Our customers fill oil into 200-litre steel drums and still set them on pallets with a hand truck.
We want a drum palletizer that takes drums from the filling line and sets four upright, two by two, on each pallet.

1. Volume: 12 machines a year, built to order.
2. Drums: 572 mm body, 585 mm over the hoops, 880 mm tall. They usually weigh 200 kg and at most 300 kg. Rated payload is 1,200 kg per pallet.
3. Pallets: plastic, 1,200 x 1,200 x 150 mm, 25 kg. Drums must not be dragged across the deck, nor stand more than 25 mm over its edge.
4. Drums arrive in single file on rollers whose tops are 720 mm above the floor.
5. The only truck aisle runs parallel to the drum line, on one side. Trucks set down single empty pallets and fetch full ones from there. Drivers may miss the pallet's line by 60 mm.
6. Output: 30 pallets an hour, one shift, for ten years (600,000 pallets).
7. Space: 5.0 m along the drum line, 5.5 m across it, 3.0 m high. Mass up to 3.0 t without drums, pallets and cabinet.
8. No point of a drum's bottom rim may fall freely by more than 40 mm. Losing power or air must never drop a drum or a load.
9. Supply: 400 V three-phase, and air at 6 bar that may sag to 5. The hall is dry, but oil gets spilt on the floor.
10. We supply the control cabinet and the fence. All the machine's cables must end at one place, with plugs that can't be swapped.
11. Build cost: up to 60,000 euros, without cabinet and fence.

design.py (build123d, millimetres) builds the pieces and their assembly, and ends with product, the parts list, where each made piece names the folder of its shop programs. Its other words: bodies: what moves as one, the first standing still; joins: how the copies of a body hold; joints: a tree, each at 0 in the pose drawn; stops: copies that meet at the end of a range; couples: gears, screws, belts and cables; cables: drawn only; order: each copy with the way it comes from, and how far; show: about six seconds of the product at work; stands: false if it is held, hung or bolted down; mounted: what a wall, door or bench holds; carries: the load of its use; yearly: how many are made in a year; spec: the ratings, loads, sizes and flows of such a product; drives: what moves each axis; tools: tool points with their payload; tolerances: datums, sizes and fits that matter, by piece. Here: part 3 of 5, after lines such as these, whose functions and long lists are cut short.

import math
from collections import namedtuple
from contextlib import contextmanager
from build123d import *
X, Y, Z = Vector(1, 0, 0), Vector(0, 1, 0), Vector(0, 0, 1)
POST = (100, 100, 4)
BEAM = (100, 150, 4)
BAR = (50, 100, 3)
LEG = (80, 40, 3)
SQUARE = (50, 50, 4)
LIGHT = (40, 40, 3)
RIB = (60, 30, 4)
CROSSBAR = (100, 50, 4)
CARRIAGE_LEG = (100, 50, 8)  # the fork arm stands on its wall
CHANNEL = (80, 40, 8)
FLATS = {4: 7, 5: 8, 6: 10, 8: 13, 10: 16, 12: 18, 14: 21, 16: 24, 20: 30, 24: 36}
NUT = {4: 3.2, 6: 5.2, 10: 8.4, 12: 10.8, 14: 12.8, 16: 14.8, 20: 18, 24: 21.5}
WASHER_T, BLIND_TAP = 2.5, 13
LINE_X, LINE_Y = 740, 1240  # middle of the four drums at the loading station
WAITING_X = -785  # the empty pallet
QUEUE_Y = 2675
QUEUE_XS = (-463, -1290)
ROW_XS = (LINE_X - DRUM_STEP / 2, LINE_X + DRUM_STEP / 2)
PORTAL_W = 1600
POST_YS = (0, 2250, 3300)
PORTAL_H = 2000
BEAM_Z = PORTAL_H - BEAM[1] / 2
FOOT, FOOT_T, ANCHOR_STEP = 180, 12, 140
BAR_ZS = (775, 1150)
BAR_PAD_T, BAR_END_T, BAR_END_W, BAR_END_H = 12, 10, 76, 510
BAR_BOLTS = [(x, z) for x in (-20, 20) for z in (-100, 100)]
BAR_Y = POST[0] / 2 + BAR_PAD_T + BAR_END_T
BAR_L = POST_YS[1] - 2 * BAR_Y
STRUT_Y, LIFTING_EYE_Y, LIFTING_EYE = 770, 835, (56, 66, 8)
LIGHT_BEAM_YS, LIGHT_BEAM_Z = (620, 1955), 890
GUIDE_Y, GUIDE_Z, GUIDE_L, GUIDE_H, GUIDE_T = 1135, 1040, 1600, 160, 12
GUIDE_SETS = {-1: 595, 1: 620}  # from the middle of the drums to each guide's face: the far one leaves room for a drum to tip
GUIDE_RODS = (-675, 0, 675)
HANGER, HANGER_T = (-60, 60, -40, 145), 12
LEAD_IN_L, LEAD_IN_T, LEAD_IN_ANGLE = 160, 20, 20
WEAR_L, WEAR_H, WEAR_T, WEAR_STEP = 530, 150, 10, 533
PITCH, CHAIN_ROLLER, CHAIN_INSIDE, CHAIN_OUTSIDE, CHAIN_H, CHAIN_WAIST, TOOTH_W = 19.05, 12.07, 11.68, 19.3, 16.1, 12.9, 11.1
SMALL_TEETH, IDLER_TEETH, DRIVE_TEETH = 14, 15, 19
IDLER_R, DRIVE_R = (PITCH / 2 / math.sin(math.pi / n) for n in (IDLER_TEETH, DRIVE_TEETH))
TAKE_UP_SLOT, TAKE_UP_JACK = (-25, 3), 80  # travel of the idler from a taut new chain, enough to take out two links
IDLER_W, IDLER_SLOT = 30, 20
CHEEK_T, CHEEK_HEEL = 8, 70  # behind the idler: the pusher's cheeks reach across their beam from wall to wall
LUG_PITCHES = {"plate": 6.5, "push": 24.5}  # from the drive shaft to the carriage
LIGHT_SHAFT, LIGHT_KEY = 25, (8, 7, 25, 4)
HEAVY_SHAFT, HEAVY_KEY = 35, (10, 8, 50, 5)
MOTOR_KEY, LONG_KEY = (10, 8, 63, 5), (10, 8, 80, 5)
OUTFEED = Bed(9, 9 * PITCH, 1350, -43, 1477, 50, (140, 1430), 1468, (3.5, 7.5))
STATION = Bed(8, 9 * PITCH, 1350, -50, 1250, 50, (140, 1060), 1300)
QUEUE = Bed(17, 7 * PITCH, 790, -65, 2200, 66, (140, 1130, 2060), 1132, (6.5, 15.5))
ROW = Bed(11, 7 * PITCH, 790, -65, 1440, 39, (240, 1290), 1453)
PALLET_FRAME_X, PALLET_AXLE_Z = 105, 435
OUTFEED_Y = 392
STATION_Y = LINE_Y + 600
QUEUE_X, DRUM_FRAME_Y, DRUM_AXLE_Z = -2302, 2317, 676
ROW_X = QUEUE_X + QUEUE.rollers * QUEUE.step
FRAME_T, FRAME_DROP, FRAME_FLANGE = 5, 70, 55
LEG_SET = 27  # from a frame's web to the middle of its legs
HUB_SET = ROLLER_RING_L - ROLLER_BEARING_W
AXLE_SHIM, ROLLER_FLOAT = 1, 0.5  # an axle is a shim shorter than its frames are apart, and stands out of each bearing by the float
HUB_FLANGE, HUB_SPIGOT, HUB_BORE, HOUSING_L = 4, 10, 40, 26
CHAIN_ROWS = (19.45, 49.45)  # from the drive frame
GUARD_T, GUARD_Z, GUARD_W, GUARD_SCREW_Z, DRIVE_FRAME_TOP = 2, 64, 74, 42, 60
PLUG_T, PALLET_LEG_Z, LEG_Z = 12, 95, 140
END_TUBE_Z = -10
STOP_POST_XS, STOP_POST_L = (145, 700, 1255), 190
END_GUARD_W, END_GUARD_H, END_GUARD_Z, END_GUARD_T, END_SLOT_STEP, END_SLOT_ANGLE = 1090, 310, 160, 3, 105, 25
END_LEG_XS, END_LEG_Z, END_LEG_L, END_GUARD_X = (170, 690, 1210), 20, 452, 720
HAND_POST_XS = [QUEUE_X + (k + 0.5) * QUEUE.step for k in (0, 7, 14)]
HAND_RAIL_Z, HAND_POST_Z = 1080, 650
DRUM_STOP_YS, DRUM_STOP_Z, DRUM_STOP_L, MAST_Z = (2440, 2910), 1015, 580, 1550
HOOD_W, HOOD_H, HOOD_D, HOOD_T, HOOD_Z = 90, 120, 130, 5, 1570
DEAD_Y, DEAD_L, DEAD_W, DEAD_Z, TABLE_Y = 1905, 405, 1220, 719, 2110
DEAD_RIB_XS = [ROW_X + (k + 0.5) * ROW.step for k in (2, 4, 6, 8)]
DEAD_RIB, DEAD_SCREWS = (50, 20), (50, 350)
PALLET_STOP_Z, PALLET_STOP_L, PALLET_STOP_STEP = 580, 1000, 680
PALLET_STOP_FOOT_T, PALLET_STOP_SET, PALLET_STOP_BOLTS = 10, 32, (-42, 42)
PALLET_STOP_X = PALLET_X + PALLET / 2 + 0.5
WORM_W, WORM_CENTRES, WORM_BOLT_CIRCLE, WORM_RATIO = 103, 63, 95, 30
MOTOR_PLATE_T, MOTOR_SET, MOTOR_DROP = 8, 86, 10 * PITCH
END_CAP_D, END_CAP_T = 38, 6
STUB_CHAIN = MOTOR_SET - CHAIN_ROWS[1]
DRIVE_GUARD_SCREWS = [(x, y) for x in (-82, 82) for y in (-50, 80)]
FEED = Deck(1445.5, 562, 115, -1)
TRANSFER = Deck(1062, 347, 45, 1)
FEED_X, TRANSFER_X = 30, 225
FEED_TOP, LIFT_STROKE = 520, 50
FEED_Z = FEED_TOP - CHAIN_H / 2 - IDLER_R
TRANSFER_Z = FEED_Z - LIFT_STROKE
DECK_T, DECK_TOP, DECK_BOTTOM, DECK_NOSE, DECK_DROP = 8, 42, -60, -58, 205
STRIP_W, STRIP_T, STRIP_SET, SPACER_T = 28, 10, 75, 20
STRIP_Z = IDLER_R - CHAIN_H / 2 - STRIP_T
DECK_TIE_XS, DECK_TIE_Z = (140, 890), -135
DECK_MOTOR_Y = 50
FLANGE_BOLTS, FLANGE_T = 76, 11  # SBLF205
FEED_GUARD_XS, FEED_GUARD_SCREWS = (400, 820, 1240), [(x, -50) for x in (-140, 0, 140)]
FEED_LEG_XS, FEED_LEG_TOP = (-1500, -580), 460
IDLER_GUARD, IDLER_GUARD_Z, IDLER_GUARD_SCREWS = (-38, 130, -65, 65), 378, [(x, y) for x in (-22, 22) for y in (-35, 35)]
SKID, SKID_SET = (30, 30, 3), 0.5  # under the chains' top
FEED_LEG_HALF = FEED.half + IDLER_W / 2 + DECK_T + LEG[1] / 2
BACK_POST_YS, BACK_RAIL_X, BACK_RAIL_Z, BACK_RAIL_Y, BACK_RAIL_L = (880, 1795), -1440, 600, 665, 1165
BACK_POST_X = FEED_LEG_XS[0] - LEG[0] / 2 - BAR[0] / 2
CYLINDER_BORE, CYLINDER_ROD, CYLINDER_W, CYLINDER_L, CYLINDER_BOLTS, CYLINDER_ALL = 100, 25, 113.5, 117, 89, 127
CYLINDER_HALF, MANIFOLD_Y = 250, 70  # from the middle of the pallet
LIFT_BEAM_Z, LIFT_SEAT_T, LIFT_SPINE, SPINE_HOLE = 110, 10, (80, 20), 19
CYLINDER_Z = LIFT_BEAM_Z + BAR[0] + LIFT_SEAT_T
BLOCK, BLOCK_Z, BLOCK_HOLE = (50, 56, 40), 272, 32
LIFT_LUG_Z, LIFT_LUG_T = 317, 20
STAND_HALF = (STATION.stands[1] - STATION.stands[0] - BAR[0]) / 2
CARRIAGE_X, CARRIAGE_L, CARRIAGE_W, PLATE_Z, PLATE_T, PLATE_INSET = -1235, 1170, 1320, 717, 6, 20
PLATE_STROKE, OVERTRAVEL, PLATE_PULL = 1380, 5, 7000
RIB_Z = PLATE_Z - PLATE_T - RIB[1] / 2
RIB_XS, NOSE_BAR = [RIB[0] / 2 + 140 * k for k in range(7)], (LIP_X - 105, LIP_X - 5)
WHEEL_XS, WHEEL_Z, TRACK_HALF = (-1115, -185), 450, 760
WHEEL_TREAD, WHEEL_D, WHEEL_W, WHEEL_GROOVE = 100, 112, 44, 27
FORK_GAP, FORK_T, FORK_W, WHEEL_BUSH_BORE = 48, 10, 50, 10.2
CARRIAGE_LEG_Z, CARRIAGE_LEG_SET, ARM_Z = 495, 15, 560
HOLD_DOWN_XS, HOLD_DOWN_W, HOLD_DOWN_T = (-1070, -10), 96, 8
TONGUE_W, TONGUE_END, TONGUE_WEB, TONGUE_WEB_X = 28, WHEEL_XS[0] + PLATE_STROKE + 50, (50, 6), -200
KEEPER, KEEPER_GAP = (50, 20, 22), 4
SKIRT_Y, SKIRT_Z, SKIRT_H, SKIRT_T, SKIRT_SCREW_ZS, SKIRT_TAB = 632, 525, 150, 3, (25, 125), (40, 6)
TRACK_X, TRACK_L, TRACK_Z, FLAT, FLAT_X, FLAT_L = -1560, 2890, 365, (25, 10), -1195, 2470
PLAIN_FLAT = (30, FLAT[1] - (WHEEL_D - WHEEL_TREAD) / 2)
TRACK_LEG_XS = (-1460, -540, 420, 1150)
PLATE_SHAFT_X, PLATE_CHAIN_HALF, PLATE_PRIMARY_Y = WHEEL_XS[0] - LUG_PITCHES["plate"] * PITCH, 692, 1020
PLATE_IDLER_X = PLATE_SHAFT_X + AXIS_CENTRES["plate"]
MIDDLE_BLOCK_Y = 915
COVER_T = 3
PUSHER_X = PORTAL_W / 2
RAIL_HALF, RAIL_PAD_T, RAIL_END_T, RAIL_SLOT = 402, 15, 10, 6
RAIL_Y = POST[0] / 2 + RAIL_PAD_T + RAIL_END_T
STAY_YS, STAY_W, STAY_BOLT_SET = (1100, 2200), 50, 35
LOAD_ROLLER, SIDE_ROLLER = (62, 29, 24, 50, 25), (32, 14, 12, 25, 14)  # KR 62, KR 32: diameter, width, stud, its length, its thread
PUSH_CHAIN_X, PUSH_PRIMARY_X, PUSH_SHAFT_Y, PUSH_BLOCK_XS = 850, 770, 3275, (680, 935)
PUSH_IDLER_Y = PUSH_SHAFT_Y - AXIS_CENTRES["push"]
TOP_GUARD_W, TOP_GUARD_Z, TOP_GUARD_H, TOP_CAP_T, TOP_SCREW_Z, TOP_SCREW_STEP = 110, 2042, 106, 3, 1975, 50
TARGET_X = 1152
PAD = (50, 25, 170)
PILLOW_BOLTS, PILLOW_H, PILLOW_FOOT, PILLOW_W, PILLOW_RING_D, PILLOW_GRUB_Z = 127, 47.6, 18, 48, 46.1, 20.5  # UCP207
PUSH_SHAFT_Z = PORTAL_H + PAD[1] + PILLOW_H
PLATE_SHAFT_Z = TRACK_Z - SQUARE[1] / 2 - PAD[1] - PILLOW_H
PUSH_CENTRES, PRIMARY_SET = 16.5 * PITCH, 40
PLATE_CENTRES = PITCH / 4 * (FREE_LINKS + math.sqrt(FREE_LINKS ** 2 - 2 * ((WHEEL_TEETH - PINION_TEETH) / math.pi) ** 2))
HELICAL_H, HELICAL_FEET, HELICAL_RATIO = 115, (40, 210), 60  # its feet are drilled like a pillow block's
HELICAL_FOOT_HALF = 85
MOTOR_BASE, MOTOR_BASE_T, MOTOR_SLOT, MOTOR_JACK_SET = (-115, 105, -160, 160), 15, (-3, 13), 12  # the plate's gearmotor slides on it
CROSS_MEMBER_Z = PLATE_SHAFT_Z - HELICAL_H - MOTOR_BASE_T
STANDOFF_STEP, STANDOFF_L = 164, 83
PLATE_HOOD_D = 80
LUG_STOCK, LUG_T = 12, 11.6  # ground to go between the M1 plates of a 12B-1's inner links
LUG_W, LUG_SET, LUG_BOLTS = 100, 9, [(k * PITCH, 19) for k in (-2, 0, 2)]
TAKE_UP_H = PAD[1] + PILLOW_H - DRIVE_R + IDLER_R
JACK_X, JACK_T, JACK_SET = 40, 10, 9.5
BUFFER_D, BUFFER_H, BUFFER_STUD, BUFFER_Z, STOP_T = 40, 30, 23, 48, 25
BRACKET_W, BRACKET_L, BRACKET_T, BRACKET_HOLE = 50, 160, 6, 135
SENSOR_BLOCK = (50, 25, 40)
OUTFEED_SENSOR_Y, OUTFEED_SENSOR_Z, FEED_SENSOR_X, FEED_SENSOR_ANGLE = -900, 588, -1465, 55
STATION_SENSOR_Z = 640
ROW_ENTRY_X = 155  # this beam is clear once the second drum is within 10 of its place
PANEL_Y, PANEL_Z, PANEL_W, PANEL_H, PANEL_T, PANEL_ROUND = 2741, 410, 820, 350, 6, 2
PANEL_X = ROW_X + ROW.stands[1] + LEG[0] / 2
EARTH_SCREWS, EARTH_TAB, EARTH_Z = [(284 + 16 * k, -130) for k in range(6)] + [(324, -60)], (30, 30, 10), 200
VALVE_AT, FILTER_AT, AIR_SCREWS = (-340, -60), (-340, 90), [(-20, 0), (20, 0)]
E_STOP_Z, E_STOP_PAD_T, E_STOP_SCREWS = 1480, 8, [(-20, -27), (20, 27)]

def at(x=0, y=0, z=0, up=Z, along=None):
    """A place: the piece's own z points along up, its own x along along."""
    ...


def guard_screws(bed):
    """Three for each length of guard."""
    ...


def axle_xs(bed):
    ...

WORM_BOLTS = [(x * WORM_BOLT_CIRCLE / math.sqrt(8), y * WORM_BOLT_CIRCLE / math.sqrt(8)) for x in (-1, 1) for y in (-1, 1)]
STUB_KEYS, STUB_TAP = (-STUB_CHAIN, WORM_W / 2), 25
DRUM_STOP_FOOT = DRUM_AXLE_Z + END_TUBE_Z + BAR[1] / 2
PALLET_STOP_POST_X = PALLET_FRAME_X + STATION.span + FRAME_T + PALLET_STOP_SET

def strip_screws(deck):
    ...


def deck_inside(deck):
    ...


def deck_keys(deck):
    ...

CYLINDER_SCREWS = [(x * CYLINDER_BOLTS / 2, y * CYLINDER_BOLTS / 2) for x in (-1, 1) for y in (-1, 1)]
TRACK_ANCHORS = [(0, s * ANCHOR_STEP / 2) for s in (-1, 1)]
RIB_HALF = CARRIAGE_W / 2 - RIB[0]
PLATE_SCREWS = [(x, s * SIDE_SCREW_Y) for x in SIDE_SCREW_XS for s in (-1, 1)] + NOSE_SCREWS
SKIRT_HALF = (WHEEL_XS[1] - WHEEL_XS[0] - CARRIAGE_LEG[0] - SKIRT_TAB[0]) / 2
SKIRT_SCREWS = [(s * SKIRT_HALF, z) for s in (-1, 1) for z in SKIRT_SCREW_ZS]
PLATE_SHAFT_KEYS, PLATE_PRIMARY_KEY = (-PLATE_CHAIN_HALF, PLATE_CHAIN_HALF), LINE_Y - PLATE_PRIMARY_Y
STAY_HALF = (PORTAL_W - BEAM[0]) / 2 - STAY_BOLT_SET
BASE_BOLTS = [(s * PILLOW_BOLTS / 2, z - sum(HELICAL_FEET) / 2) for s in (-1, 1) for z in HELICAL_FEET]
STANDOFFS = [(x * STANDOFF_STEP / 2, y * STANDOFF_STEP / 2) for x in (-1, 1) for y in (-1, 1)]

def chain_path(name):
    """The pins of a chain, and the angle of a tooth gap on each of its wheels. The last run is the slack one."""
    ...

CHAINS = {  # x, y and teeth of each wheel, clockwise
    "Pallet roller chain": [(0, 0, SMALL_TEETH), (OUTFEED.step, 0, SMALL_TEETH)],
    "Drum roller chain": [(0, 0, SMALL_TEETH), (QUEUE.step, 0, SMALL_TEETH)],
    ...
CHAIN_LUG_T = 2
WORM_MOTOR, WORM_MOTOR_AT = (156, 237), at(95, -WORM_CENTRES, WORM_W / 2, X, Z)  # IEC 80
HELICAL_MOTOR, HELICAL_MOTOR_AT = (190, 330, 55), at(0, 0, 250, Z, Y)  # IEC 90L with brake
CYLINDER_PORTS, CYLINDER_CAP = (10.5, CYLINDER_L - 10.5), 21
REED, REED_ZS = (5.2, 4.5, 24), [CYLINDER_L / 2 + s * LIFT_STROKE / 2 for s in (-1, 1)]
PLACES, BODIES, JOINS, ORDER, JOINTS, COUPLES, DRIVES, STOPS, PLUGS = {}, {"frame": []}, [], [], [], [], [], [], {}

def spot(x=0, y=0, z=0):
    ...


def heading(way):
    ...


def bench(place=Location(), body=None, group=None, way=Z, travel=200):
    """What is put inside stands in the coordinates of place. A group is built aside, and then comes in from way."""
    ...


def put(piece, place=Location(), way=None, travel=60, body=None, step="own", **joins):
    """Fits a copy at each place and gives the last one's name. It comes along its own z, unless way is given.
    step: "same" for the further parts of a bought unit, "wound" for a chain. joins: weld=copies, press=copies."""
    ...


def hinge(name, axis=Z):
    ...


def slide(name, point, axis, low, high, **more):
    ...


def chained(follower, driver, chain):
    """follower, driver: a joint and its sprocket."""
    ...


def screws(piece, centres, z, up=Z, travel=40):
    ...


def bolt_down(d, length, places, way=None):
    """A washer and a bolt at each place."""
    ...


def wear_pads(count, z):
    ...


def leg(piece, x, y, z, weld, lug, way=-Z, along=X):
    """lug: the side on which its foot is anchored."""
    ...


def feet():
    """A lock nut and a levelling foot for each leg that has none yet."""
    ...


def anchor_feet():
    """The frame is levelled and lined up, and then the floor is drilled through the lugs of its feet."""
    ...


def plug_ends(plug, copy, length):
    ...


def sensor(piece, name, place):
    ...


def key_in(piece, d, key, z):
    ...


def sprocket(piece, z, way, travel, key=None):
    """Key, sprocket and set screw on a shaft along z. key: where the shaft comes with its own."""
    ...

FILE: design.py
def idler(name, place, gap, way, head, kind="Idler"):
    """An idler between two cheeks, on a bolt whose head is on the side head."""
    half = IDLER_W / 2 + CHEEK_T
    with bench(place):
        hinge(name, -Z)
        wheel = put(kind + " sprocket", Rot(0, 0, gap), way, 130, body=name)
        put(kind + " inner ring", step="same")
        put("Stiff nut M16", at(0, 0, -head * half, -head * Z, Y), way, 50)
        put("Bolt M16x65", at(0, 0, head * half, head * Z, Y), travel=70)
    return name, wheel


def worm_gearmotor(name, turn, travel):
    hinge(name, -Z)
    case = put("Worm gearmotor", travel=travel)
    wheel = put("Worm wheel", Rot(0, 0, turn), body=name, step="same")
    with bench(WORM_MOTOR_AT):
        hinge(name + " motor")
        rotor = put("Worm rotor", body=name + " motor", step="same")
        PLUGS[name] = [spot(WORM_MOTOR[0] / 2 + out, 0, 100) for out in (46, 96)]
    COUPLES.append({"follows": name + " motor", "drive": name, "ratio": WORM_RATIO, "between": [rotor, wheel], "unit": True})
    DRIVES.append({"joint": name, "by": [case, rotor], "rated": 84, "peak": 126, "speed": 280})


# ---------------------------------------------------------------- fitting the roller conveyors

OUTFEED_AT = at(PALLET_FRAME_X, OUTFEED_Y, PALLET_AXLE_Z, Z, -Y)
STATION_AT = at(PALLET_FRAME_X, STATION_Y, PALLET_AXLE_Z, Z, -Y)
QUEUE_AT = at(QUEUE_X, DRUM_FRAME_Y, DRUM_AXLE_Z)
ROW_AT = at(ROW_X, DRUM_FRAME_Y, DRUM_AXLE_Z)


def gearmotor_place(bed):
    return at(0, bed.span - MOTOR_SET, -MOTOR_DROP, -Y)


def goods(bed):
    return "Pallet" if bed.span == OUTFEED.span else "Drum"


def weld_bed(title, bed, place, end_tube=None, lugs=(-Y, Y)):
    """Gives the near frame, the drive frame, the ties, the last stand's legs and the end tube."""
    kind, bottom = ("Pallet", PALLET_LEG_Z) if bed.span == OUTFEED.span else ("Infeed", LEG_Z)
    with bench(place):
        frames = [put(title + " frame"), put(title + " drive frame", at(y=bed.span + FRAME_T))]
        ties = []
        for x in bed.stands:
            legs = [leg(kind + " leg", x, y + LEG_SET, bottom - place.position.Z, frame, lug) for y, frame, lug in zip((0, bed.span + FRAME_T), frames, lugs)]
            ties.append(put(kind + " tie", at(x, LEG_SET + LEG[1] / 2, -FRAME_DROP - BAR[1] / 2, Y), X, 100, weld=legs))
        put("Row motor plate" if bed is ROW else "Motor plate", gearmotor_place(bed) * Pos(0, 0, -MOTOR_PLATE_T), -X, weld=ties[0])
        if bed is not ROW:
            put("Earth tab", at(x, bed.span + FRAME_T + LEG_SET + LEG[1] / 2, EARTH_Z - place.position.Z, Y, -Z), weld=legs[1])
        end = end_tube and put(end_tube, at(bed.end - BAR[0] / 2, 0, END_TUBE_Z, Y), X, weld=frames)
    return *frames, ties, legs, end


def fit_roller(name, bed, k):
    with bench(at(k * bed.step, 0, 0, Y, Z), group="roller", way=X, travel=120):
        hinge(name)
        ends = [at(z=AXLE_SHIM + ROLLER_FLOAT), at(z=bed.span - ROLLER_FLOAT, up=-Z)]
        with bench(body=name):
            shell = put(goods(bed) + " roller", ends[0] * Pos(0, 0, HUB_SET + HUB_FLANGE))
            head = put("Sprocket head", ends[1] * Pos(0, 0, HUB_SET), Z, weld=shell)
            housing = put("Bearing housing", ends[0] * Pos(0, 0, HUB_SET), -Z, press=shell)
        put(goods(bed) + " axle", travel=bed.span)
        for hub, end, way in zip((housing, head), ends, (-Z, Z)):
            put("Roller bearing outer ring", end * Pos(0, 0, HUB_SET), way, body=name, press=hub)
            put("Roller bearing inner ring", end, step="same")
    return name, head


def fit_rollers(name, bed, place):
    with bench(place):
        rollers = [fit_roller(f"{name} roller {k + 1}", bed, k) for k in range(bed.rollers)]
        for k in bed.spacers:
            put(goods(bed) + " axle", at(k * bed.step, 0, 0, Y, Z), Z, 90)
        put("Axle shim", [at(x, 0, 0, Y) for x in axle_xs(bed)], Z, 90)
        for y, way in ((-FRAME_T, -Y), (bed.span + FRAME_T, Y)):
            put("Bolt M10x20", [at(x, y, 0, way) for x in axle_xs(bed)], travel=30)
        for k in range(bed.rollers - 1):
            loop = at(k * bed.step, bed.span - CHAIN_ROWS[k % 2], 0, -Y)
            chained(rollers[k + 1], rollers[k], put(goods(bed) + " roller chain", loop, step="wound"))
    fit_roller_drive(name, bed, place, rollers[0])


def fit_roller_drive(name, bed, place, first):
    turn = chain_path("Motor chain")[1][1] - 90
    with bench(place * gearmotor_place(bed)):
        with bench(group="conveyor drive", way=-Y, travel=95):
            with bench(Rot(0, 0, turn), body=name):
                put("Stub shaft")
                key_in("Key 8x7x25", LIGHT_SHAFT, LIGHT_KEY, STUB_KEYS[1])
            worm_gearmotor(name, turn, 120)
            put("Shaft end cap", at(z=WORM_W), body=name)
            put("Bolt M10x20", at(z=WORM_W + END_CAP_T), body=name)
        screws("Bolt M8x20", WORM_BOLTS, -MOTOR_PLATE_T, -Z)
        with bench(Rot(0, 0, turn), body=name):
            pinion = sprocket("Small sprocket", STUB_KEYS[0], -Z, 40)
        chained(first, (name, pinion), put("Motor chain", at(0, MOTOR_DROP, -STUB_CHAIN, Z, -Y), step="wound"))
        put("Drive guard", at(0, 0, -MOTOR_PLATE_T, -Z, -X))
        screws("Bolt M6x10", DRIVE_GUARD_SCREWS, -MOTOR_PLATE_T - GUARD_T, -Z, 15)


def fit_guard(title, bed, place, photocell=None, x=0):
    """photocell: the name of one that looks across the drums at x, from the last length of guard."""
    *lengths, last = [place * Pos(k * bed.guard, bed.span + FRAME_T) for k in range((bed.end - bed.start) // bed.guard)]
    for length in lengths if photocell else [*lengths, last]:
        put(title + " guard", length)
    if photocell:
        eye = at(x, last.position.Y + GUARD_T + BRACKET_T, DRUM_AXLE_Z + 35 + BRACKET_HOLE, -Y)
        with bench(group="sensor guard"):
            put("Sensor bracket", eye, Y, weld=put(title + " guard", last))
        sensor("Photocell", photocell, eye)
    put("Bolt M5x8", [place * at(screw, bed.span + FRAME_T + GUARD_T, GUARD_SCREW_Z, Y) for screw in guard_screws(bed)], travel=20)


# ---------------------------------------------------------------- fitting the chain decks

def weld_deck(title, deck, ties):
    """Gives the two inner plates, the two outer ones and the ties."""
    inner, outer = [], []
    for s in (-1, 1):
        with bench(at(0, s * deck.half, 0, -Y)):
            spacer = put(title + " spacer", at(STRIP_SET, STRIP_Z - SPACER_T, 0, Y))
            for side, plates in ((s, inner), (-s, outer)):
                plates.append(put(title + " plate", at(z=side * (IDLER_W + DECK_T) / 2), side * Z, weld=spacer))
    ties = [put(title + " tie", at(x, -deck_inside(deck), DECK_TIE_Z, Y), -Z, 180, weld=inner) for x in ties]
    put("Motor plate", at(0, DECK_MOTOR_Y + MOTOR_PLATE_T, -DECK_DROP, -Y), -X, weld=ties[0])
    return inner, outer, ties


def fit_deck(title, name, deck):
    gaps = chain_path(title + " chain")[1]
    seats = [at(0, 0, s * deck_inside(deck), -s * Z) for s in (-1, 1)]
    with bench(at(0, 0, -DECK_DROP, -Y)):
        with bench(group="deck drive", way=-Y, travel=95):
            with bench(Rot(0, 0, gaps[0]), body=name):
                put(title + " shaft")
                key_in("Key 8x7x25", LIGHT_SHAFT, LIGHT_KEY, deck_keys(deck)[1])
            with bench(at(z=-DECK_MOTOR_Y)):
                worm_gearmotor(name, gaps[0], deck.half + 100)
            pinions = {}
            for s, seat in zip((-1, 1), seats):
                put("Flange bearing", seat, s * Z, 90)
                put("Flange bearing inner ring", seat * Pos(0, 0, 1), body=name, step="same")  # without its grub screws
                with bench(Rot(0, 0, gaps[0]), body=name):
                    pinions[-s] = sprocket("Small sprocket", s * deck.half, s * Z, 50)
        screws("Bolt M8x20", WORM_BOLTS, -DECK_MOTOR_Y - MOTOR_PLATE_T, -Z)
        for seat in seats:
            put("Bolt M8x20", [seat * Pos(s * FLANGE_BOLTS / 2, 0, FLANGE_T) for s in (-1, 1)], travel=40)
    for s, side in ((-1, "right"), (1, "left")):
        with bench(at(0, s * deck.half, 0, -Y)):
            with bench(at(STRIP_SET, STRIP_Z, 0, Y)):
                put(title + " strip")
                screws("Sunk screw M6x20", [(x, 0) for x in strip_screws(deck)], STRIP_T)
            idlers = [idler(f"{name} {side} idler {k}", at(x), gaps[k], way, -s * deck.heads) for k, x, way in ((1, 0, Y), (2, deck.length, -Y))]
            chain = put(title + " chain", step="wound")
            for wheel in idlers:
                chained(wheel, (name, pinions[s]), chain)


def fit_pallet_stop():
    eye = at(PALLET_STOP_X + LIGHT[0] + BRACKET_T, LINE_Y, STATION_SENSOR_Z, -X, -Y)
    under, ys = PALLET_AXLE_Z - FRAME_DROP, [LINE_Y + s * PALLET_STOP_STEP / 2 for s in (-1, 1)]
    with bench(group="pallet stop"):
        stop = put("Pallet stop", at(PALLET_STOP_X + LIGHT[0] / 2, LINE_Y - PALLET_STOP_L / 2, PALLET_STOP_Z, Y))
        for y in ys:
            arm = put("Pallet stop arm", at(PALLET_STOP_POST_X, y, PALLET_STOP_Z, -X, -Z), X, weld=stop)
            post = put("Pallet stop post", at(PALLET_STOP_POST_X, y, under + FRAME_T + PALLET_STOP_FOOT_T, Z, -X), -Z, weld=arm)
            put("Pallet stop foot", at(PALLET_STOP_POST_X, y, under + FRAME_T), -Z, weld=post)
        put("Sensor bracket", eye, X, weld=stop)
    screws("Bolt M8x16", [(PALLET_STOP_POST_X, y + bolt) for y in ys for bolt in PALLET_STOP_BOLTS], under, -Z)
    sensor("Photocell", "pallet at station", eye)


CYLINDERS_AT = {(i, j): at(LINE_X + i * CYLINDER_HALF, LINE_Y + j * CYLINDER_HALF, CYLINDER_Z, Z, -i * X) for i in (-1, 1) for j in (1, -1)}
CHECKS_AT = {(i, j): [place * at(CYLINDER_W / 2, 0, z, X, i * j * Y) for z in CYLINDER_PORTS] for (i, j), place in CYLINDERS_AT.items()}
MANIFOLDS_AT = {s: at(LINE_X, LINE_Y + s * MANIFOLD_Y, CYLINDER_Z, Z, s * Y) for s in (1, -1)}


def fit_lift():
    slide("lift", [LINE_X, LINE_Y, CYLINDER_Z], Z, 0, LIFT_STROKE)
    for (i, j), place in CYLINDERS_AT.items():
        with bench(place):
            ram = [put("Lift cylinder", travel=400), put("Lift piston", body="lift", step="same")]
            for name, z in zip(("lift down", "lift up"), REED_ZS) if i != j else ():  # opposite corners
                put("Reed switch", Pos(0, (REED[1] - CYLINDER_W) / 2, z), step="same")
                PLUGS[("front " if j < 0 else "rear ") + name] = [spot(0, -CYLINDER_W / 2, z)]
            screws("Bolt M10x25", CYLINDER_SCREWS, -LIFT_SEAT_T, -Z)
        put("Check valve", CHECKS_AT[i, j], travel=20)
    for place in MANIFOLDS_AT.values():
        with bench(place):
            put("Air manifold")
            screws("Cap screw M4x25", AIR_SCREWS, 18)
    DRIVES.append({"joint": "lift", "by": ram, "rated": 17000, "peak": 18800, "speed": 40})
    STOPS.extend({"joint": "lift", "at": end, "between": ram} for end in (0, LIFT_STROKE))


def fit_station():
    guides = {s: [at(TRANSFER_X + x, LINE_Y + s * (STAND_HALF - BLOCK_HOLE), 0, Z, -s * X) for x in DECK_TIE_XS] for s in (1, -1)}
    with bench(group="station bed"):
        ties = weld_bed("Station", STATION, STATION_AT)[2]
        hangers, blocks = [], []
        for s, tie in zip((1, -1), ties):
            hangers.append(put("Lift hanger", at(LINE_X, LINE_Y + s * (STAND_HALF + BAR[0] / 2), LIFT_BEAM_Z + BAR[0], Z, Y), -Z, weld=tie))
            blocks += [(guide, put("Guide block", guide * Pos(0, 0, BLOCK_Z), -s * Y, weld=tie)) for guide in guides[s]]
        beam = put("Lift beam", at(LINE_X, LINE_Y - STAND_HALF - BAR[0], LIFT_BEAM_Z + BAR[0] / 2, Y, Z), -Z, weld=hangers)
        for (i, j), place in CYLINDERS_AT.items():
            arm = put("Lift arm", at(LINE_X + i * BAR[1] / 2, LINE_Y + j * CYLINDER_HALF, LIFT_BEAM_Z + BAR[0] / 2, i * X, -i * Y), weld=beam)
            put("Leg plug", place * Pos(0, 0, LIFT_BEAM_Z - PLUG_T - CYLINDER_Z), -Z, weld=arm)
            put("Cylinder seat", place * Pos(0, 0, -LIFT_SEAT_T), weld=arm)
        put("Manifold pad", [place * Pos(0, 0, -LIFT_SEAT_T) for place in MANIFOLDS_AT.values()], weld=beam)
        for guide, block in blocks:
            put("Lift bush", guide * Pos(0, 0, BLOCK_Z), press=block)
        floor = [place * Pos(0, 0, -CYLINDER_Z) for place in CYLINDERS_AT.values()]
        put("Nut M20", [place * at(z=LIFT_BEAM_Z - PLUG_T, up=-Z) for place in floor])
        put("Lift foot", floor, -Z, 80)
        feet()
    anchor_feet()
    fit_lift()
    with bench(body="lift", group="transfer", way=[Z * 45, X * 35, Z * 600]):
        with bench(at(TRANSFER_X, LINE_Y, TRANSFER_Z)):
            _, outer, ties = weld_deck("Transfer", TRANSFER, DECK_TIE_XS)
        put("Lift spine", [at(LINE_X, LINE_Y + s * CYLINDER_HALF, CYLINDER_Z + CYLINDER_ALL) for s in (-1, 1)], weld=ties)
        for s, side in zip((-1, 1), outer):
            put("Lift lug", [guide * Pos(0, 0, LIFT_LUG_Z) for guide in guides[s]], s * Y, weld=side)
        with bench(at(TRANSFER_X, LINE_Y, TRANSFER_Z)):
            fit_deck("Transfer", "transfer", TRANSFER)
    with bench(body="lift"):
        put("Shoulder screw", [guide * at(z=LIFT_LUG_Z, up=-Z) for pair in guides.values() for guide in pair], travel=90)
        rods = [place * Pos(0, 0, CYLINDER_ALL) for place in CYLINDERS_AT.values()]
        put("Washer M16", [rod * Pos(0, 0, LIFT_SPINE[1]) for rod in rods])
        put("Rod screw", rods)
    fit_rollers("station", STATION, STATION_AT)
    fit_guard("Station", STATION, STATION_AT)
    fit_pallet_stop()


def fit_outfeed():
    end = OUTFEED_Y - OUTFEED.end
    top = PALLET_AXLE_Z + END_TUBE_Z + BAR[1] / 2
    eye = at(PALLET_FRAME_X - FRAME_T - BRACKET_T, OUTFEED_SENSOR_Y, OUTFEED_SENSOR_Z, X)
    with bench(group="outfeed bed"):
        frame, _, _, _, end_tube = weld_bed("Outfeed", OUTFEED, OUTFEED_AT, end_tube="Outfeed end tube", lugs=(Y - X, Y))
        posts = [put("Stop post", at(x, end + BAR[0] / 2, top), weld=end_tube) for x in STOP_POST_XS]
        legs = [put("End guard leg", at(x, end - LIGHT[1] / 2, END_LEG_Z), -Y, weld=end_tube) for x in END_LEG_XS]
        put("End guard", at(END_GUARD_X, end - LIGHT[1], END_GUARD_Z + END_GUARD_H / 2, -Y), weld=legs)
        put("Sensor bracket", eye, -X, weld=frame)
        for x, post in zip(STOP_POST_XS, posts):
            put("Tube plug 50", at(x, end + BAR[0] / 2, top + STOP_POST_L), press=post)
        for guard_leg in legs:
            plug_ends("Tube plug 40", guard_leg, END_LEG_L)
        feet()
    anchor_feet()
    fit_rollers("outfeed", OUTFEED, OUTFEED_AT)
    fit_guard("Outfeed", OUTFEED, OUTFEED_AT)
    sensor("Photocell", "outfeed full", eye)


PANEL_AT = at(PANEL_X, PANEL_Y, PANEL_Z, X)


def fit_infeed():
    with bench(group="queue bed"):
        frame = weld_bed("Queue", QUEUE, QUEUE_AT)[0]
        y = DRUM_FRAME_Y + LIGHT[1] / 2
        posts = [put(piece, at(x, y, HAND_POST_Z, Z, along), Y, weld=frame)
                 for piece, x, along in zip(("Queue rail end", "Queue rail post", "Queue rail end"), HAND_POST_XS, (X, X, -X))]
        put("Queue rail", at(HAND_POST_XS[0], y, HAND_RAIL_Z, X, -Z), Z, weld=posts)
        feet()
    anchor_feet()
    stop_x = ROW_X + ROW.end - BAR[0]
    hood = at(stop_x, DRUM_STOP_YS[0], HOOD_Z, -X, Z)
    entry = at(ROW_ENTRY_X, QUEUE_Y, DRUM_AXLE_Z - FRAME_DROP, Z, Y)
    with bench(group="row bed"):
        frame, _, ties, legs, end_tube = weld_bed("Row", ROW, ROW_AT, end_tube="Row end tube")
        put("Service panel", PANEL_AT, weld=legs)
        put("Sensor bracket", entry, weld=ties[0])
        posts = [put(piece, at(stop_x + SQUARE[0] / 2, y, DRUM_STOP_FOOT), weld=end_tube) for piece, y in zip(("Sensor mast", "Drum stop post"), DRUM_STOP_YS)]
        put("Sensor hood", hood, Z, weld=posts[0])
        under = DEAD_Z - PLATE_T - DEAD_RIB[1]
        ribs = [put("Dead plate rib", at(x, DEAD_Y, under), -Y, weld=frame) for x in DEAD_RIB_XS]
        beam = put("Dead plate beam", at(DEAD_RIB_XS[0] - 50, TABLE_Y, under - LEG[0] / 2, X, Z), -Z, weld=ribs)
        for x in (DEAD_RIB_XS[0], DEAD_RIB_XS[-1]):
            leg("Infeed leg", x, TABLE_Y, under - LEG[0] - (DRUM_AXLE_Z - FRAME_DROP - LEG_Z), beam, Y - X)
        with bench(at(stop_x, QUEUE_Y, DRUM_STOP_Z, -X)):
            put("Drum stop", weld=posts)
            wear_pads(1, GUIDE_T)
        put("Tube plug 50", at(stop_x + SQUARE[0] / 2, DRUM_STOP_YS[1], BAR_ZS[1] + BAR[1] / 2), press=posts[1])
        put("Tube plug 50", at(stop_x + SQUARE[0] / 2, DRUM_STOP_YS[0], MAST_Z), press=posts[0])
        feet()
    anchor_feet()
    fit_rollers("queue", QUEUE, QUEUE_AT)  # it counts two drums on to the row, and holds the next clear of the pusher
    fit_rollers("row", ROW, ROW_AT)  # it stops as soon as the second drum has cleared the entry
    fit_guard("Row", ROW, ROW_AT, "second drum", ROW_XS[0])
    fit_guard("Queue", QUEUE, QUEUE_AT, "drum queue", QUEUE_XS[0])
    put("Dead plate", at(LINE_X, DEAD_Y, DEAD_Z - PLATE_T))
    screws("Sunk screw M6x12", [(x, DEAD_Y + y) for x in DEAD_RIB_XS for y in DEAD_SCREWS], DEAD_Z)
    sensor("Photocell", "row entry", entry)
    sensor("Photocell", "drum at stop", hood)


# ---------------------------------------------------------------- fitting the drives of plate and pusher

PILLOW_PAD_AT = at(0, -PILLOW_H - PAD[1], 0, Y)
MOTOR_PADS_AT = [at(0, -HELICAL_H - PAD[1], z, Y) for z in HELICAL_FEET]
JACKS_AT = [at(JACK_X, 0, s * (IDLER_W / 2 + CHEEK_T + JACK_SET), X, s * Z) for s in (-1, 1)]
MOTOR_BASE_AT = at(0, -HELICAL_H - MOTOR_BASE_T, sum(HELICAL_FEET) / 2, Y)
MOTOR_JACKS_AT = [at(-HELICAL_FOOT_HALF - MOTOR_JACK_SET, JACK_SET - HELICAL_H, z, -X, Y) for z in HELICAL_FEET]


def weld_take_up(place, base):
    """place: at the idler, with x toward the drive and y up."""
    for s, jack in zip((-1, 1), JACKS_AT):
        with bench(place, group="take-up cheek", way=Y, travel=40):
            put("Jack lug", jack, s * Z, weld=put("Take-up cheek", at(z=s * (IDLER_W + CHEEK_T) / 2), weld=base))


def bolt_to_base():
    """About the plate's gearmotor: through bolts, and jack screws that bear on its foot."""
    put("Nut M10", [jack * Pos(0, 0, JACK_T) * Rot(0, 0, 30) for jack in MOTOR_JACKS_AT], travel=20)
    put("Bolt M10x50", [jack * Pos(0, 0, 50 - MOTOR_JACK_SET) * Rot(0, 0, 30) for jack in MOTOR_JACKS_AT])
    with bench(MOTOR_BASE_AT):
        bolt_down(14, 55, [at(x, y, MOTOR_BASE_T + PILLOW_FOOT) for x, y in BASE_BOLTS])
        screws("Washer M14", BASE_BOLTS, 0, -Z)
        screws("Nut M14", BASE_BOLTS, -WASHER_T, -Z)


def bolt_lugs(place):
    with bench(place):
        screws("Bolt M6x25", LUG_BOLTS, -LUG_T / 2 - CHAIN_LUG_T, -Z, 30)
        screws("Stiff nut M6", LUG_BOLTS, LUG_T / 2 + CHAIN_LUG_T, Z, 15)


def fit_drive_shaft(name, title, place, keys, blocks, way):
    """place: on the shaft, with the working run of its chains on +y, going along +x. keys: the sprocket at each z; gives their copies."""
    spindle, axis, sprockets = name + " shaft", Plane(place).z_dir, {}
    seats = {(block.position - place.position).dot(axis): block for block in blocks}
    keyed = place * Rot(0, 0, chain_path(title + " chain")[1][0])
    with bench(group="drive shaft", way=way):
        with bench(keyed):
            hinge(spindle, -Z)
            put(title + " shaft", body=spindle)
        for z in sorted([*keys, *seats], key=abs):
            end = math.copysign(1, z)
            if z in seats:
                ring = seats[z] * Rot(0, 180 if end * axis.dot(Plane(seats[z]).z_dir) > 0 else 0, 0)
                put("Pillow block", seats[z], end * axis)
                put("Pillow block inner ring", ring, body=spindle, step="same")
                put("Set screw M6x6", ring * at(0, HEAVY_SHAFT / 2 + 6, PILLOW_GRUB_Z, Y), body=spindle)
            else:
                with bench(keyed, body=spindle):
                    sprockets[z] = spindle, sprocket(keys[z], z, end * Z, 150)
    for block in blocks:
        bolt_down(14, 40, [block * PILLOW_PAD_AT * Pos(s * PILLOW_BOLTS / 2, 0, PAD[1] + PILLOW_FOOT) for s in (-1, 1)])
    return sprockets


def fit_axis_chains(name, title, place, pinions, take_ups):
    wheels, gaps = CHAINS[title + " chain"], chain_path(title + " chain")[1]
    for k, ((z, pinion), take_up) in enumerate(zip(pinions.items(), take_ups)):
        with bench(place * Pos(0, 0, z)):
            wheel = idler(f"{name} idler {k + 1}", at(*wheels[1][:2]), gaps[1], Y * heading(Y)[2], -math.copysign(1, z), "Take-up")
            chain = put(title + " chain", step="wound")
            lugs = put(title + " chain lugs", at(LUG_PITCHES[name] * PITCH, DRIVE_R), body=name, step="same")
            chained(wheel, pinion, chain)
        put("Nut M10", [take_up * jack * Pos(0, 0, JACK_T) * Rot(0, 0, 30) for jack in JACKS_AT], travel=20)
        put(f"Bolt M10x{TAKE_UP_JACK}", [take_up * jack * Pos(0, 0, FLATS[16] / 2 + TAKE_UP_JACK - JACK_X) for jack in JACKS_AT])
    COUPLES.append({"follows": pinion[0], "drive": name, "ratio": 360 / (DRIVE_TEETH * PITCH), "between": [pinion[1], lugs], "belt": chain})


def fit_axis_motor(name, title, motor, loop, driver, driven, guard_along, guard_way, **rating):
    """loop: at the driven sprocket, with x toward the motor. The gearmotor can give 550 N m; its inverter holds it to the rating."""
    output, turning, chain = name + " gearbox", name + " motor", title + " motor chain"
    keyed = at(*motor.position, Plane(motor).z_dir, Plane(loop * Rot(0, 0, chain_path(chain)[1][1])).x_dir)
    with bench(group="helical gearmotor", way=[Plane(motor).z_dir * 60, Z * 150, X * 400, Z * 400]):
        case = put("Helical gearmotor", motor)
        gear = put("Helical output shaft", keyed, body=output, step="same")
        rotor = put("Helical rotor", motor * HELICAL_MOTOR_AT, body=turning, step="same")
        with bench(keyed, body=output):
            pinion = sprocket(driver, -PRIMARY_SET, -Z, 70, MOTOR_KEY)
        put("Standoff", [motor * at(*centre, 0, -Z) for centre in STANDOFFS], travel=STANDOFF_L)
    with bench(loop * Pos(*CHAINS[chain][1][:2])):
        hinge(output, -Z)
        hinge(turning, -Z)
    with bench(motor):
        if name == "plate":
            bolt_to_base()
        else:
            bolt_down(14, 40, [pad * Pos(s * PILLOW_BOLTS / 2, 0, PAD[1] + PILLOW_FOOT) for pad in MOTOR_PADS_AT for s in (-1, 1)])
    chained((output, pinion), driven, put(chain, loop, step="wound"))
    with bench(motor):
        cover = at(0, 0, -STANDOFF_L - GUARD_T, Z, guard_along)
        if name == "plate":
            with bench(group="hood", way=guard_way):
                put("Plate drive back", cover * Pos(0, 0, PLATE_HOOD_D), weld=put("Plate drive guard", cover))
        else:
            put("Pusher drive guard", cover, guard_way)
        screws("Bolt M8x12", STANDOFFS, -STANDOFF_L - GUARD_T, -Z, 15)
        with bench(HELICAL_MOTOR_AT):
            PLUGS[name] = [spot(HELICAL_MOTOR[0] / 2 + 20, 0, z) for z in (149, HELICAL_MOTOR[1] + 50)]
            PLUGS[name + " encoder"] = [spot(z=HELICAL_MOTOR[1] + z) for z in (35, 75)]
    COUPLES.append({"follows": turning, "drive": output, "ratio": HELICAL_RATIO, "between": [rotor, gear], "unit": True})
    DRIVES.append({"joint": name, "by": [case, rotor], **rating, "brake": True})


def fit_buffer(joint, end, place, meets):
    STOPS.append({"joint": joint, "at": end, "between": [meets, put("Buffer", place, travel=15)]})


# ---------------------------------------------------------------- fitting the pallet feed and the slide plate

def fit_wheel(name, s):
    with bench(group="wheel", way=-Y, travel=100):
        hinge(name, s * Z)
        wheel = put("Flanged wheel" if s > 0 else "Plain wheel", body=name)
        for side in (-1, 1):
            seat = at(z=side * WHEEL_W / 2, up=-side * Z)
            # The bush is pressed in first, with a tube under the inner ring. A sleeve on the outer ring then presses both in, flush with the wheel.
            with bench(group="bushed bearing", way=side * Z, travel=60):
                put("Wheel bearing outer ring", seat, side * Z, body=name, press=wheel)
                ring = put("Wheel bearing inner ring", seat, step="same")
                put("Wheel bush", at(z=side * FORK_GAP / 2, up=-side * Z), side * Z, press=ring)
    put("Sunk screw M10x70", at(z=FORK_GAP / 2 + FORK_T), travel=80)

def fit_carriage():
    slide("plate", [sum(WHEEL_XS) / 2, LINE_Y, WHEEL_Z], X, -OVERTRAVEL, PLATE_STROKE + OVERTRAVEL)
    with bench(at(y=LINE_Y), body="plate", group="plate carriage", travel=450):
        ribs = [put("Carriage rib", at(CARRIAGE_X + x, RIB_HALF, RIB_Z, -Y), Z) for x in RIB_XS]
        ribs.append(put("Nose bar", at(CARRIAGE_X, 0, RIB_Z - RIB[1] / 2)))
        skirts = {s: at(sum(WHEEL_XS) / 2 - CARRIAGE_LEG_SET, s * SKIRT_Y, SKIRT_Z, s * Y, -s * X) for s in (-1, 1)}
        hubs = {(s, x): at(x, s * TRACK_HALF, WHEEL_Z, s * Y, -s * X) for s in (-1, 1) for x in WHEEL_XS}
        anchors = {s: at(WHEEL_XS[0], s * PLATE_CHAIN_HALF, PLATE_SHAFT_Z + DRIVE_R, s * Y, -s * X) for s in (-1, 1)}
        for s in (-1, 1):
            side = put("Carriage side", at(CARRIAGE_X + (1 - s) * CARRIAGE_L / 2, s * RIB_HALF, RIB_Z - RIB[1] / 2, Z, s * X), s * Y, weld=ribs)
            for x, end in zip(WHEEL_XS, (s, -s)):
                upright = put("Carriage leg", at(x - CARRIAGE_LEG_SET, s * (CARRIAGE_W - CARRIAGE_LEG[1]) / 2, CARRIAGE_LEG_Z), -Z, weld=side)
                put("Skirt tab", skirts[s] * Pos(end * SKIRT_HALF, 0, -SKIRT_TAB[1]), weld=upright)
                arm = put("Fork arm", at(x, s * CARRIAGE_W / 2, ARM_Z, s * Y), weld=upright)
                if x == WHEEL_XS[0]:
                    lug = put("Plate lug", anchors[s] * Pos(0, 0, -LUG_T / 2), -Z, weld=arm)
                    put("Keeper", at(x, s * (PLATE_CHAIN_HALF - LUG_T / 2), FEED_LEG_TOP - KEEPER_GAP - KEEPER[1] / 2, -s * Y), weld=lug)
                    put("Pallet lead-in", at(x - CARRIAGE_LEG_SET - CARRIAGE_LEG[0] / 2, s * (CARRIAGE_W / 2 - CARRIAGE_LEG[1]), ARM_Z, s * Z), -X, weld=upright)
                put("Inner fork", hubs[s, x] * Pos(0, 0, -FORK_GAP / 2 - FORK_T), -Z, weld=arm)
                put("Outer fork", hubs[s, x] * Pos(0, 0, FORK_GAP / 2), weld=arm)
        for k, ((s, _), hub) in enumerate(hubs.items()):
            with bench(hub):
                fit_wheel(f"wheel {k + 1}", s)
        for skirt in skirts.values():
            with bench(skirt):
                put("Skirt", travel=50)
                screws("Bolt M6x10", SKIRT_SCREWS, SKIRT_T)
        with bench(at(CARRIAGE_X, 0, PLATE_Z - PLATE_T)):
            put("Slide plate")
            screws("Sunk screw M6x12", PLATE_SCREWS, PLATE_T)
    with bench(at(y=LINE_Y), body="plate"):
        for anchor in anchors.values():
            bolt_lugs(anchor)


def fit_pallet_feed():
    deck = at(FEED_X, LINE_Y, FEED_Z, Z, -X)
    top = TRACK_Z + SQUARE[1] / 2
    far = LINE_Y + TRACK_HALF
    post_foot = at(TRACK_LEG_XS[-1], far)
    idler_z = PLATE_SHAFT_Z + DRIVE_R - IDLER_R
    blocks = [at(PLATE_SHAFT_X, LINE_Y + s * TRACK_HALF, PLATE_SHAFT_Z, Y) for s in (1, -1)]
    take_ups = [at(PLATE_IDLER_X, LINE_Y + s * PLATE_CHAIN_HALF, idler_z, Y, -X) for s in (1, -1)]
    middle_block = at(PLATE_SHAFT_X, MIDDLE_BLOCK_Y, PLATE_SHAFT_Z, -Y)
    motor = at(PLATE_SHAFT_X - PLATE_CENTRES, PLATE_PRIMARY_Y + PRIMARY_SET, PLATE_SHAFT_Z, Y, -X)
    look = X.rotate(Axis.Z, FEED_SENSOR_ANGLE)
    eye = at(FEED_SENSOR_X, LINE_Y - TRACK_HALF, top + BRACKET_HOLE, look, Z.cross(look))
    ends = {"plate out": (WHEEL_XS[0], 1), "plate in": (WHEEL_XS[1] + PLATE_STROKE, -1)}
    eyes = {name: at(x, far + SQUARE[0] / 2 + SENSOR_BLOCK[1] + BRACKET_T, TRACK_Z - 15 + BRACKET_HOLE, -Y) for name, (x, _) in ends.items()}
    stops = [at(x - s * (WHEEL_D / 2 + OVERTRAVEL + BUFFER_H + STOP_T), far, top, s * X, s * Y) for x, s in ends.values()]
    with bench(group="pallet feed", way=[-X * 35, Z * 700]):
        with bench(deck):
            inner, outer, _ = weld_deck("Feed", FEED, DECK_TIE_XS[:1])
            for s, side in zip((-1, 1), inner):
                put("Pallet skid", at(STRIP_SET, s * (deck_inside(FEED) - SKID[0] / 2), FEED_TOP - FEED_Z - SKID_SET - SKID[1] / 2, X), Z, weld=side)
        legs = {(s, x): leg(piece, x, LINE_Y + s * FEED_LEG_HALF, LEG_Z, side, lug, s * Y, s * X) for s, side in zip((1, -1), outer)
                for piece, x, lug in zip(("Rear feed leg", "Feed leg"), FEED_LEG_XS, (s * Y - X, -s * Y))}
        for s, side in zip((1, -1), outer):
            face = LINE_Y + s * (FEED_LEG_HALF - LEG[1] / 2)
            rail = put("Hold-down rail", at(0, face, FEED_LEG_TOP + HOLD_DOWN_T / 2, s * Z), s * Y, weld=[side, legs[s, FEED_LEG_XS[1]]])
            web = face + s * (HOLD_DOWN_W - TONGUE_W + TONGUE_WEB[1] / 2)
            put("Hold-down web", at(0, web - TONGUE_WEB[1] / 2, FEED_LEG_TOP, Y), -Z, weld=rail)
        members = [put("Feed cross member", at(x - (LEG[0] + BAR[0]) / 2, LINE_Y - FEED_LEG_HALF - LEG[1] / 2, CROSS_MEMBER_Z + BAR[1] / 2, Y), -X,
                       weld=[legs[1, x], legs[-1, x]]) for x in FEED_LEG_XS]
        ys = [(motor * MOTOR_BASE_AT).position.Y + s * (MOTOR_BASE[3] - SQUARE[0] / 2) for s in (-1, 1)]
        bearers = [put("Motor bearer", at(BACK_POST_X - BAR[0] / 2, y, CROSS_MEMBER_Z - SQUARE[1] / 2, X), -Z, weld=members) for y in ys]
        base = put("Motor base", motor * MOTOR_BASE_AT, weld=bearers)
        put("Jack lug", [motor * jack for jack in MOTOR_JACKS_AT], Z, weld=base)
        bearer = put("Bearing bearer", at(BACK_POST_X + BAR[0] / 2, MIDDLE_BLOCK_Y, PLATE_SHAFT_Z - PILLOW_H - PAD[1] - SQUARE[1] / 2, X), Z, 120, weld=members)
        put("Bearing pad", middle_block * PILLOW_PAD_AT, weld=bearer)
        arms = []
        for y in BACK_POST_YS:
            post = put("Back rail post", at(BACK_POST_X, y, CROSS_MEMBER_Z + BAR[1]), weld=members[0])
            arms.append(put("Back rail arm", at(BACK_POST_X, y, BACK_RAIL_Z, X, -Z), Z, weld=post))
        rail = put("Back rail", at(BACK_RAIL_X, BACK_RAIL_Y, BACK_RAIL_Z, Y), X, weld=arms)
        tracks = {}
        for s, block, take_up in zip((1, -1), blocks, take_ups):
            y = LINE_Y + s * TRACK_HALF
            tracks[s] = put("Track", at(TRACK_X, y, TRACK_Z, X), s * Y)
            flat, section = ("Track flat", FLAT) if s > 0 else ("Plain track flat", PLAIN_FLAT)
            put(flat, at(FLAT_X, y, top + section[1] / 2, X), Z, weld=tracks[s])
            put("Bearing pad", block * PILLOW_PAD_AT, weld=tracks[s])
            props = [leg("Track leg", x, y, LEG_Z, tracks[s], s * Y) for x in (TRACK_LEG_XS[:-1] if s > 0 else TRACK_LEG_XS)]
            for x, beside, prop in zip(FEED_LEG_XS, TRACK_LEG_XS, props):
                put("Leg tie", at((x + beside) / 2, y - s * LEG[1] / 2, LEG_Z + 30, -s * Y), -Z, 80, weld=[prop, legs[s, x]])
            shelf = put("Take-up shelf", at(TRACK_LEG_XS[2], y - s * LEG[1] / 2, idler_z - TAKE_UP_H - LEG[1] / 2, -s * Y), weld=props[2])
            weld_take_up(take_up, shelf)
            if s > 0:
                post = put("Track post", post_foot * Pos(0, 0, FOOT_T), Y, weld=tracks[s])
                put("Track foot plate", post_foot, -Z, weld=post)
                put("Earth tab", post_foot * at(0, CROSSBAR[1] / 2, EARTH_Z, Y, -Z), weld=post)
        put("Track cover", at(0, LINE_Y - TRACK_HALF - SQUARE[0] / 2, 0, -Y), weld=tracks[-1])
        put("Sensor bracket", eye, Z, weld=tracks[-1])
        put("Buffer plate", stops, Z, weld=tracks[1])
        for name, (x, _) in ends.items():
            block = put("Sensor block", at(x, far + (SQUARE[0] + SENSOR_BLOCK[1]) / 2, TRACK_Z - SENSOR_BLOCK[2] / 2), Y, weld=tracks[1])
            put("Sensor bracket", eyes[name], Y, weld=block)
        feet()
        plug_ends("Tube plug 30", rail, BACK_RAIL_L)
        put("Tube plug 80x40", at(FEED_LEG_XS[0], LINE_Y + FEED_LEG_HALF, FEED_LEG_TOP), press=legs[1, FEED_LEG_XS[0]])
        put("Tube plug 80x40", at(FEED_LEG_XS[0], LINE_Y - FEED_LEG_HALF, FEED_LEG_TOP), press=legs[-1, FEED_LEG_XS[0]])
        plug_ends("Tube plug 100x50", members[0], 2 * FEED_LEG_HALF + LEG[1])
        for track in tracks.values():
            plug_ends("Tube plug 50", track, TRACK_L)
        for stop, end, wheel in zip(stops, (-OVERTRAVEL, PLATE_STROKE + OVERTRAVEL), ("Flanged wheel-1", "Flanged wheel-2")):
            fit_buffer("plate", end, stop * Pos(0, BUFFER_Z, STOP_T), wheel)
        spindle, primary = at(PLATE_SHAFT_X, LINE_Y, PLATE_SHAFT_Z, -Y), PLATE_PRIMARY_KEY
        keys = dict.fromkeys(PLATE_SHAFT_KEYS, "Drive sprocket") | {primary: "Duplex sprocket"}
        pinions = fit_drive_shaft("plate", "Plate", spindle, keys, [*blocks, middle_block], [X * 200, -Z * 10, Y * 1700])
        driven = pinions.pop(primary)
        fit_axis_chains("plate", "Plate", spindle, pinions, take_ups)
        fit_axis_motor("plate", "Plate", motor, spindle * at(z=primary, along=-X), "Duplex pinion", driven, X, [Y * 200, -X * 400, Y * 300],
                       rated=PLATE_PULL, peak=9500, speed=100)
        with bench(deck):
            fit_deck("Feed", "pallet feed", FEED)
            for guard in [at(x, s * (FEED_LEG_HALF - LEG[1] / 2), 0, s * Y, -s * X) for s in (-1, 1) for x in FEED_GUARD_XS]:
                with bench(guard):
                    put("Feed guard", travel=40)
                    screws("Bolt M8x12", FEED_GUARD_SCREWS, COVER_T)
        for s in (-1, 1):
            with bench(at(FEED_LEG_XS[0], LINE_Y + s * (FEED_LEG_HALF + LEG[1] / 2), IDLER_GUARD_Z, s * Y)):
                put("Idler guard", travel=40)
                screws("Bolt M6x10", IDLER_GUARD_SCREWS, COVER_T)
        sensor("Photocell", "pallet waiting", eye)
        for name in ends:
            sensor("Proximity switch", name, eyes[name])
    anchor_feet()
    with bench(post_foot):
        screws("Floor anchor", TRACK_ANCHORS, FOOT_T, travel=90)
    put("Pallet", at(WAITING_X, LINE_Y, FEED_TOP), travel=300, body="empty pallet")
    fit_carriage()


# ---------------------------------------------------------------- fitting the portal and the pusher

RAILS_AT = {s: at(PUSHER_X + s * RAIL_HALF, RAIL_Y, BEAM_Z + (CHANNEL[0] - LOAD_ROLLER[0]) / 2 - CHANNEL[2], Y, -s * Z) for s in (-1, 1)}
RAIL_L = POST_YS[2] - 2 * RAIL_Y
PUSH_BLOCKS_AT = [at(x, PUSH_SHAFT_Y, PUSH_SHAFT_Z, X) for x in PUSH_BLOCK_XS]
PUSH_MOTOR_AT = at(PUSH_PRIMARY_X + PRIMARY_SET, PUSH_SHAFT_Y, PUSH_SHAFT_Z + PUSH_CENTRES, X)
PUSH_TAKE_UP_AT = at(PUSH_CHAIN_X, PUSH_IDLER_Y, PORTAL_H + TAKE_UP_H, X)
PUSH_LUG_AT = at(PUSH_CHAIN_X, PUSH_SHAFT_Y - LUG_PITCHES["push"] * PITCH, PUSH_SHAFT_Z - DRIVE_R, X, -Y)
STAYS_AT = {s: [at(PUSHER_X + s * STAY_HALF, y, rail.position.Z + CHANNEL[0] / 2, Z, s * Y) for y in STAY_YS] for s, rail in RAILS_AT.items()}
TOP_PADS_AT = [at(PUSH_CHAIN_X, -BEAM[0] / 2, TOP_SCREW_Z, -Y), at(PUSH_CHAIN_X, POST_YS[2] + BEAM[0] / 2, TOP_SCREW_Z, Y, -X)]
OVERTRAVEL_EYE = at(TARGET_X, 0, PORTAL_H + BRACKET_HOLE, Y, -X)
STOP_BUTTONS_AT = {(PORTAL_W, POST_YS[0]): at(POST[0] / 2, 0, E_STOP_Z, X), (0, POST_YS[2]): at(0, POST[0] / 2, E_STOP_Z, Y, -X)}


def fit_crossbars(x, s):
    """One long face of the portal, with its side guide. s: the side of the pallet on which it stands."""
    middle = sum(BAR_ZS) / 2
    ends = [at(x, BAR_Y - BAR_END_T, middle, Y), at(x, BAR_Y + BAR_L + BAR_END_T, middle, -Y)]
    with bench(group="crossbars", way=[s * X * 200, Z * 1500]):
        lower = put("Crossbar", at(x, BAR_Y, BAR_ZS[0], Y, -Z))
        strut = put("Crossbar strut", at(x, STRUT_Y, BAR_ZS[0] + BAR[1] / 2), weld=lower)
        upper = put("Crossbar", at(x, BAR_Y, BAR_ZS[1], Y, -Z), Z, weld=strut)
        for end, way in zip(ends, (-Y, Y)):
            put("Crossbar end", end, way, weld=[lower, upper])
        put("Lifting eye", at(x, LIFTING_EYE_Y, BAR_ZS[1] + BAR[1] / 2, X), Z, weld=upper)
        put("Guide hanger", [at(x - s * CROSSBAR[1] / 2, GUIDE_Y + y, GUIDE_Z, -s * X, -s * Y) for y in GUIDE_RODS], weld=upper)
    for end in ends:
        with bench(end):
            screws("Bolt M10x20", BAR_BOLTS, BAR_END_T)
    for k, y in enumerate(LIGHT_BEAM_YS):
        with bench(at(x - BAR[0] / 2, y, BAR_ZS[0], -X, -Y)):
            put("Light beam strip")
            screws("Cap screw M4x12", [(0, z - BAR_ZS[0]) for z in BAR_ZS], BRACKET_T)
            eye = at(0, LIGHT_BEAM_Z - BAR_ZS[0], BRACKET_T, -Z)
            if s < 0:
                sensor("Light barrier", f"overhang {k + 1}", eye)
            else:
                put("Reflector", eye, Z)
    back = LINE_X + s * (GUIDE_SETS[s] + WEAR_T + GUIDE_T)
    reach, rods = abs(x - back) - CROSSBAR[1] / 2, [(y, 0) for y in GUIDE_RODS]
    with bench(at(back, GUIDE_Y, GUIDE_Z, -s * X)):
        with bench(group="side guide"):
            put("Guide lead-in", Pos(GUIDE_L / 2, 0) * Rot(0, LEAD_IN_ANGLE, 0), X, weld=put("Side guide"))
            put("Guide rod", [at(y, 0, GUIDE_T - 1) for y in GUIDE_RODS], -Z)
            screws("Nut M20", rods, 0, -Z, 250)
            screws("Nut M20", rods, HANGER_T + NUT[20] - reach, -Z, 180)
            wear_pads(3, GUIDE_T)
        screws("Nut M20", rods, -reach, -Z, 150)
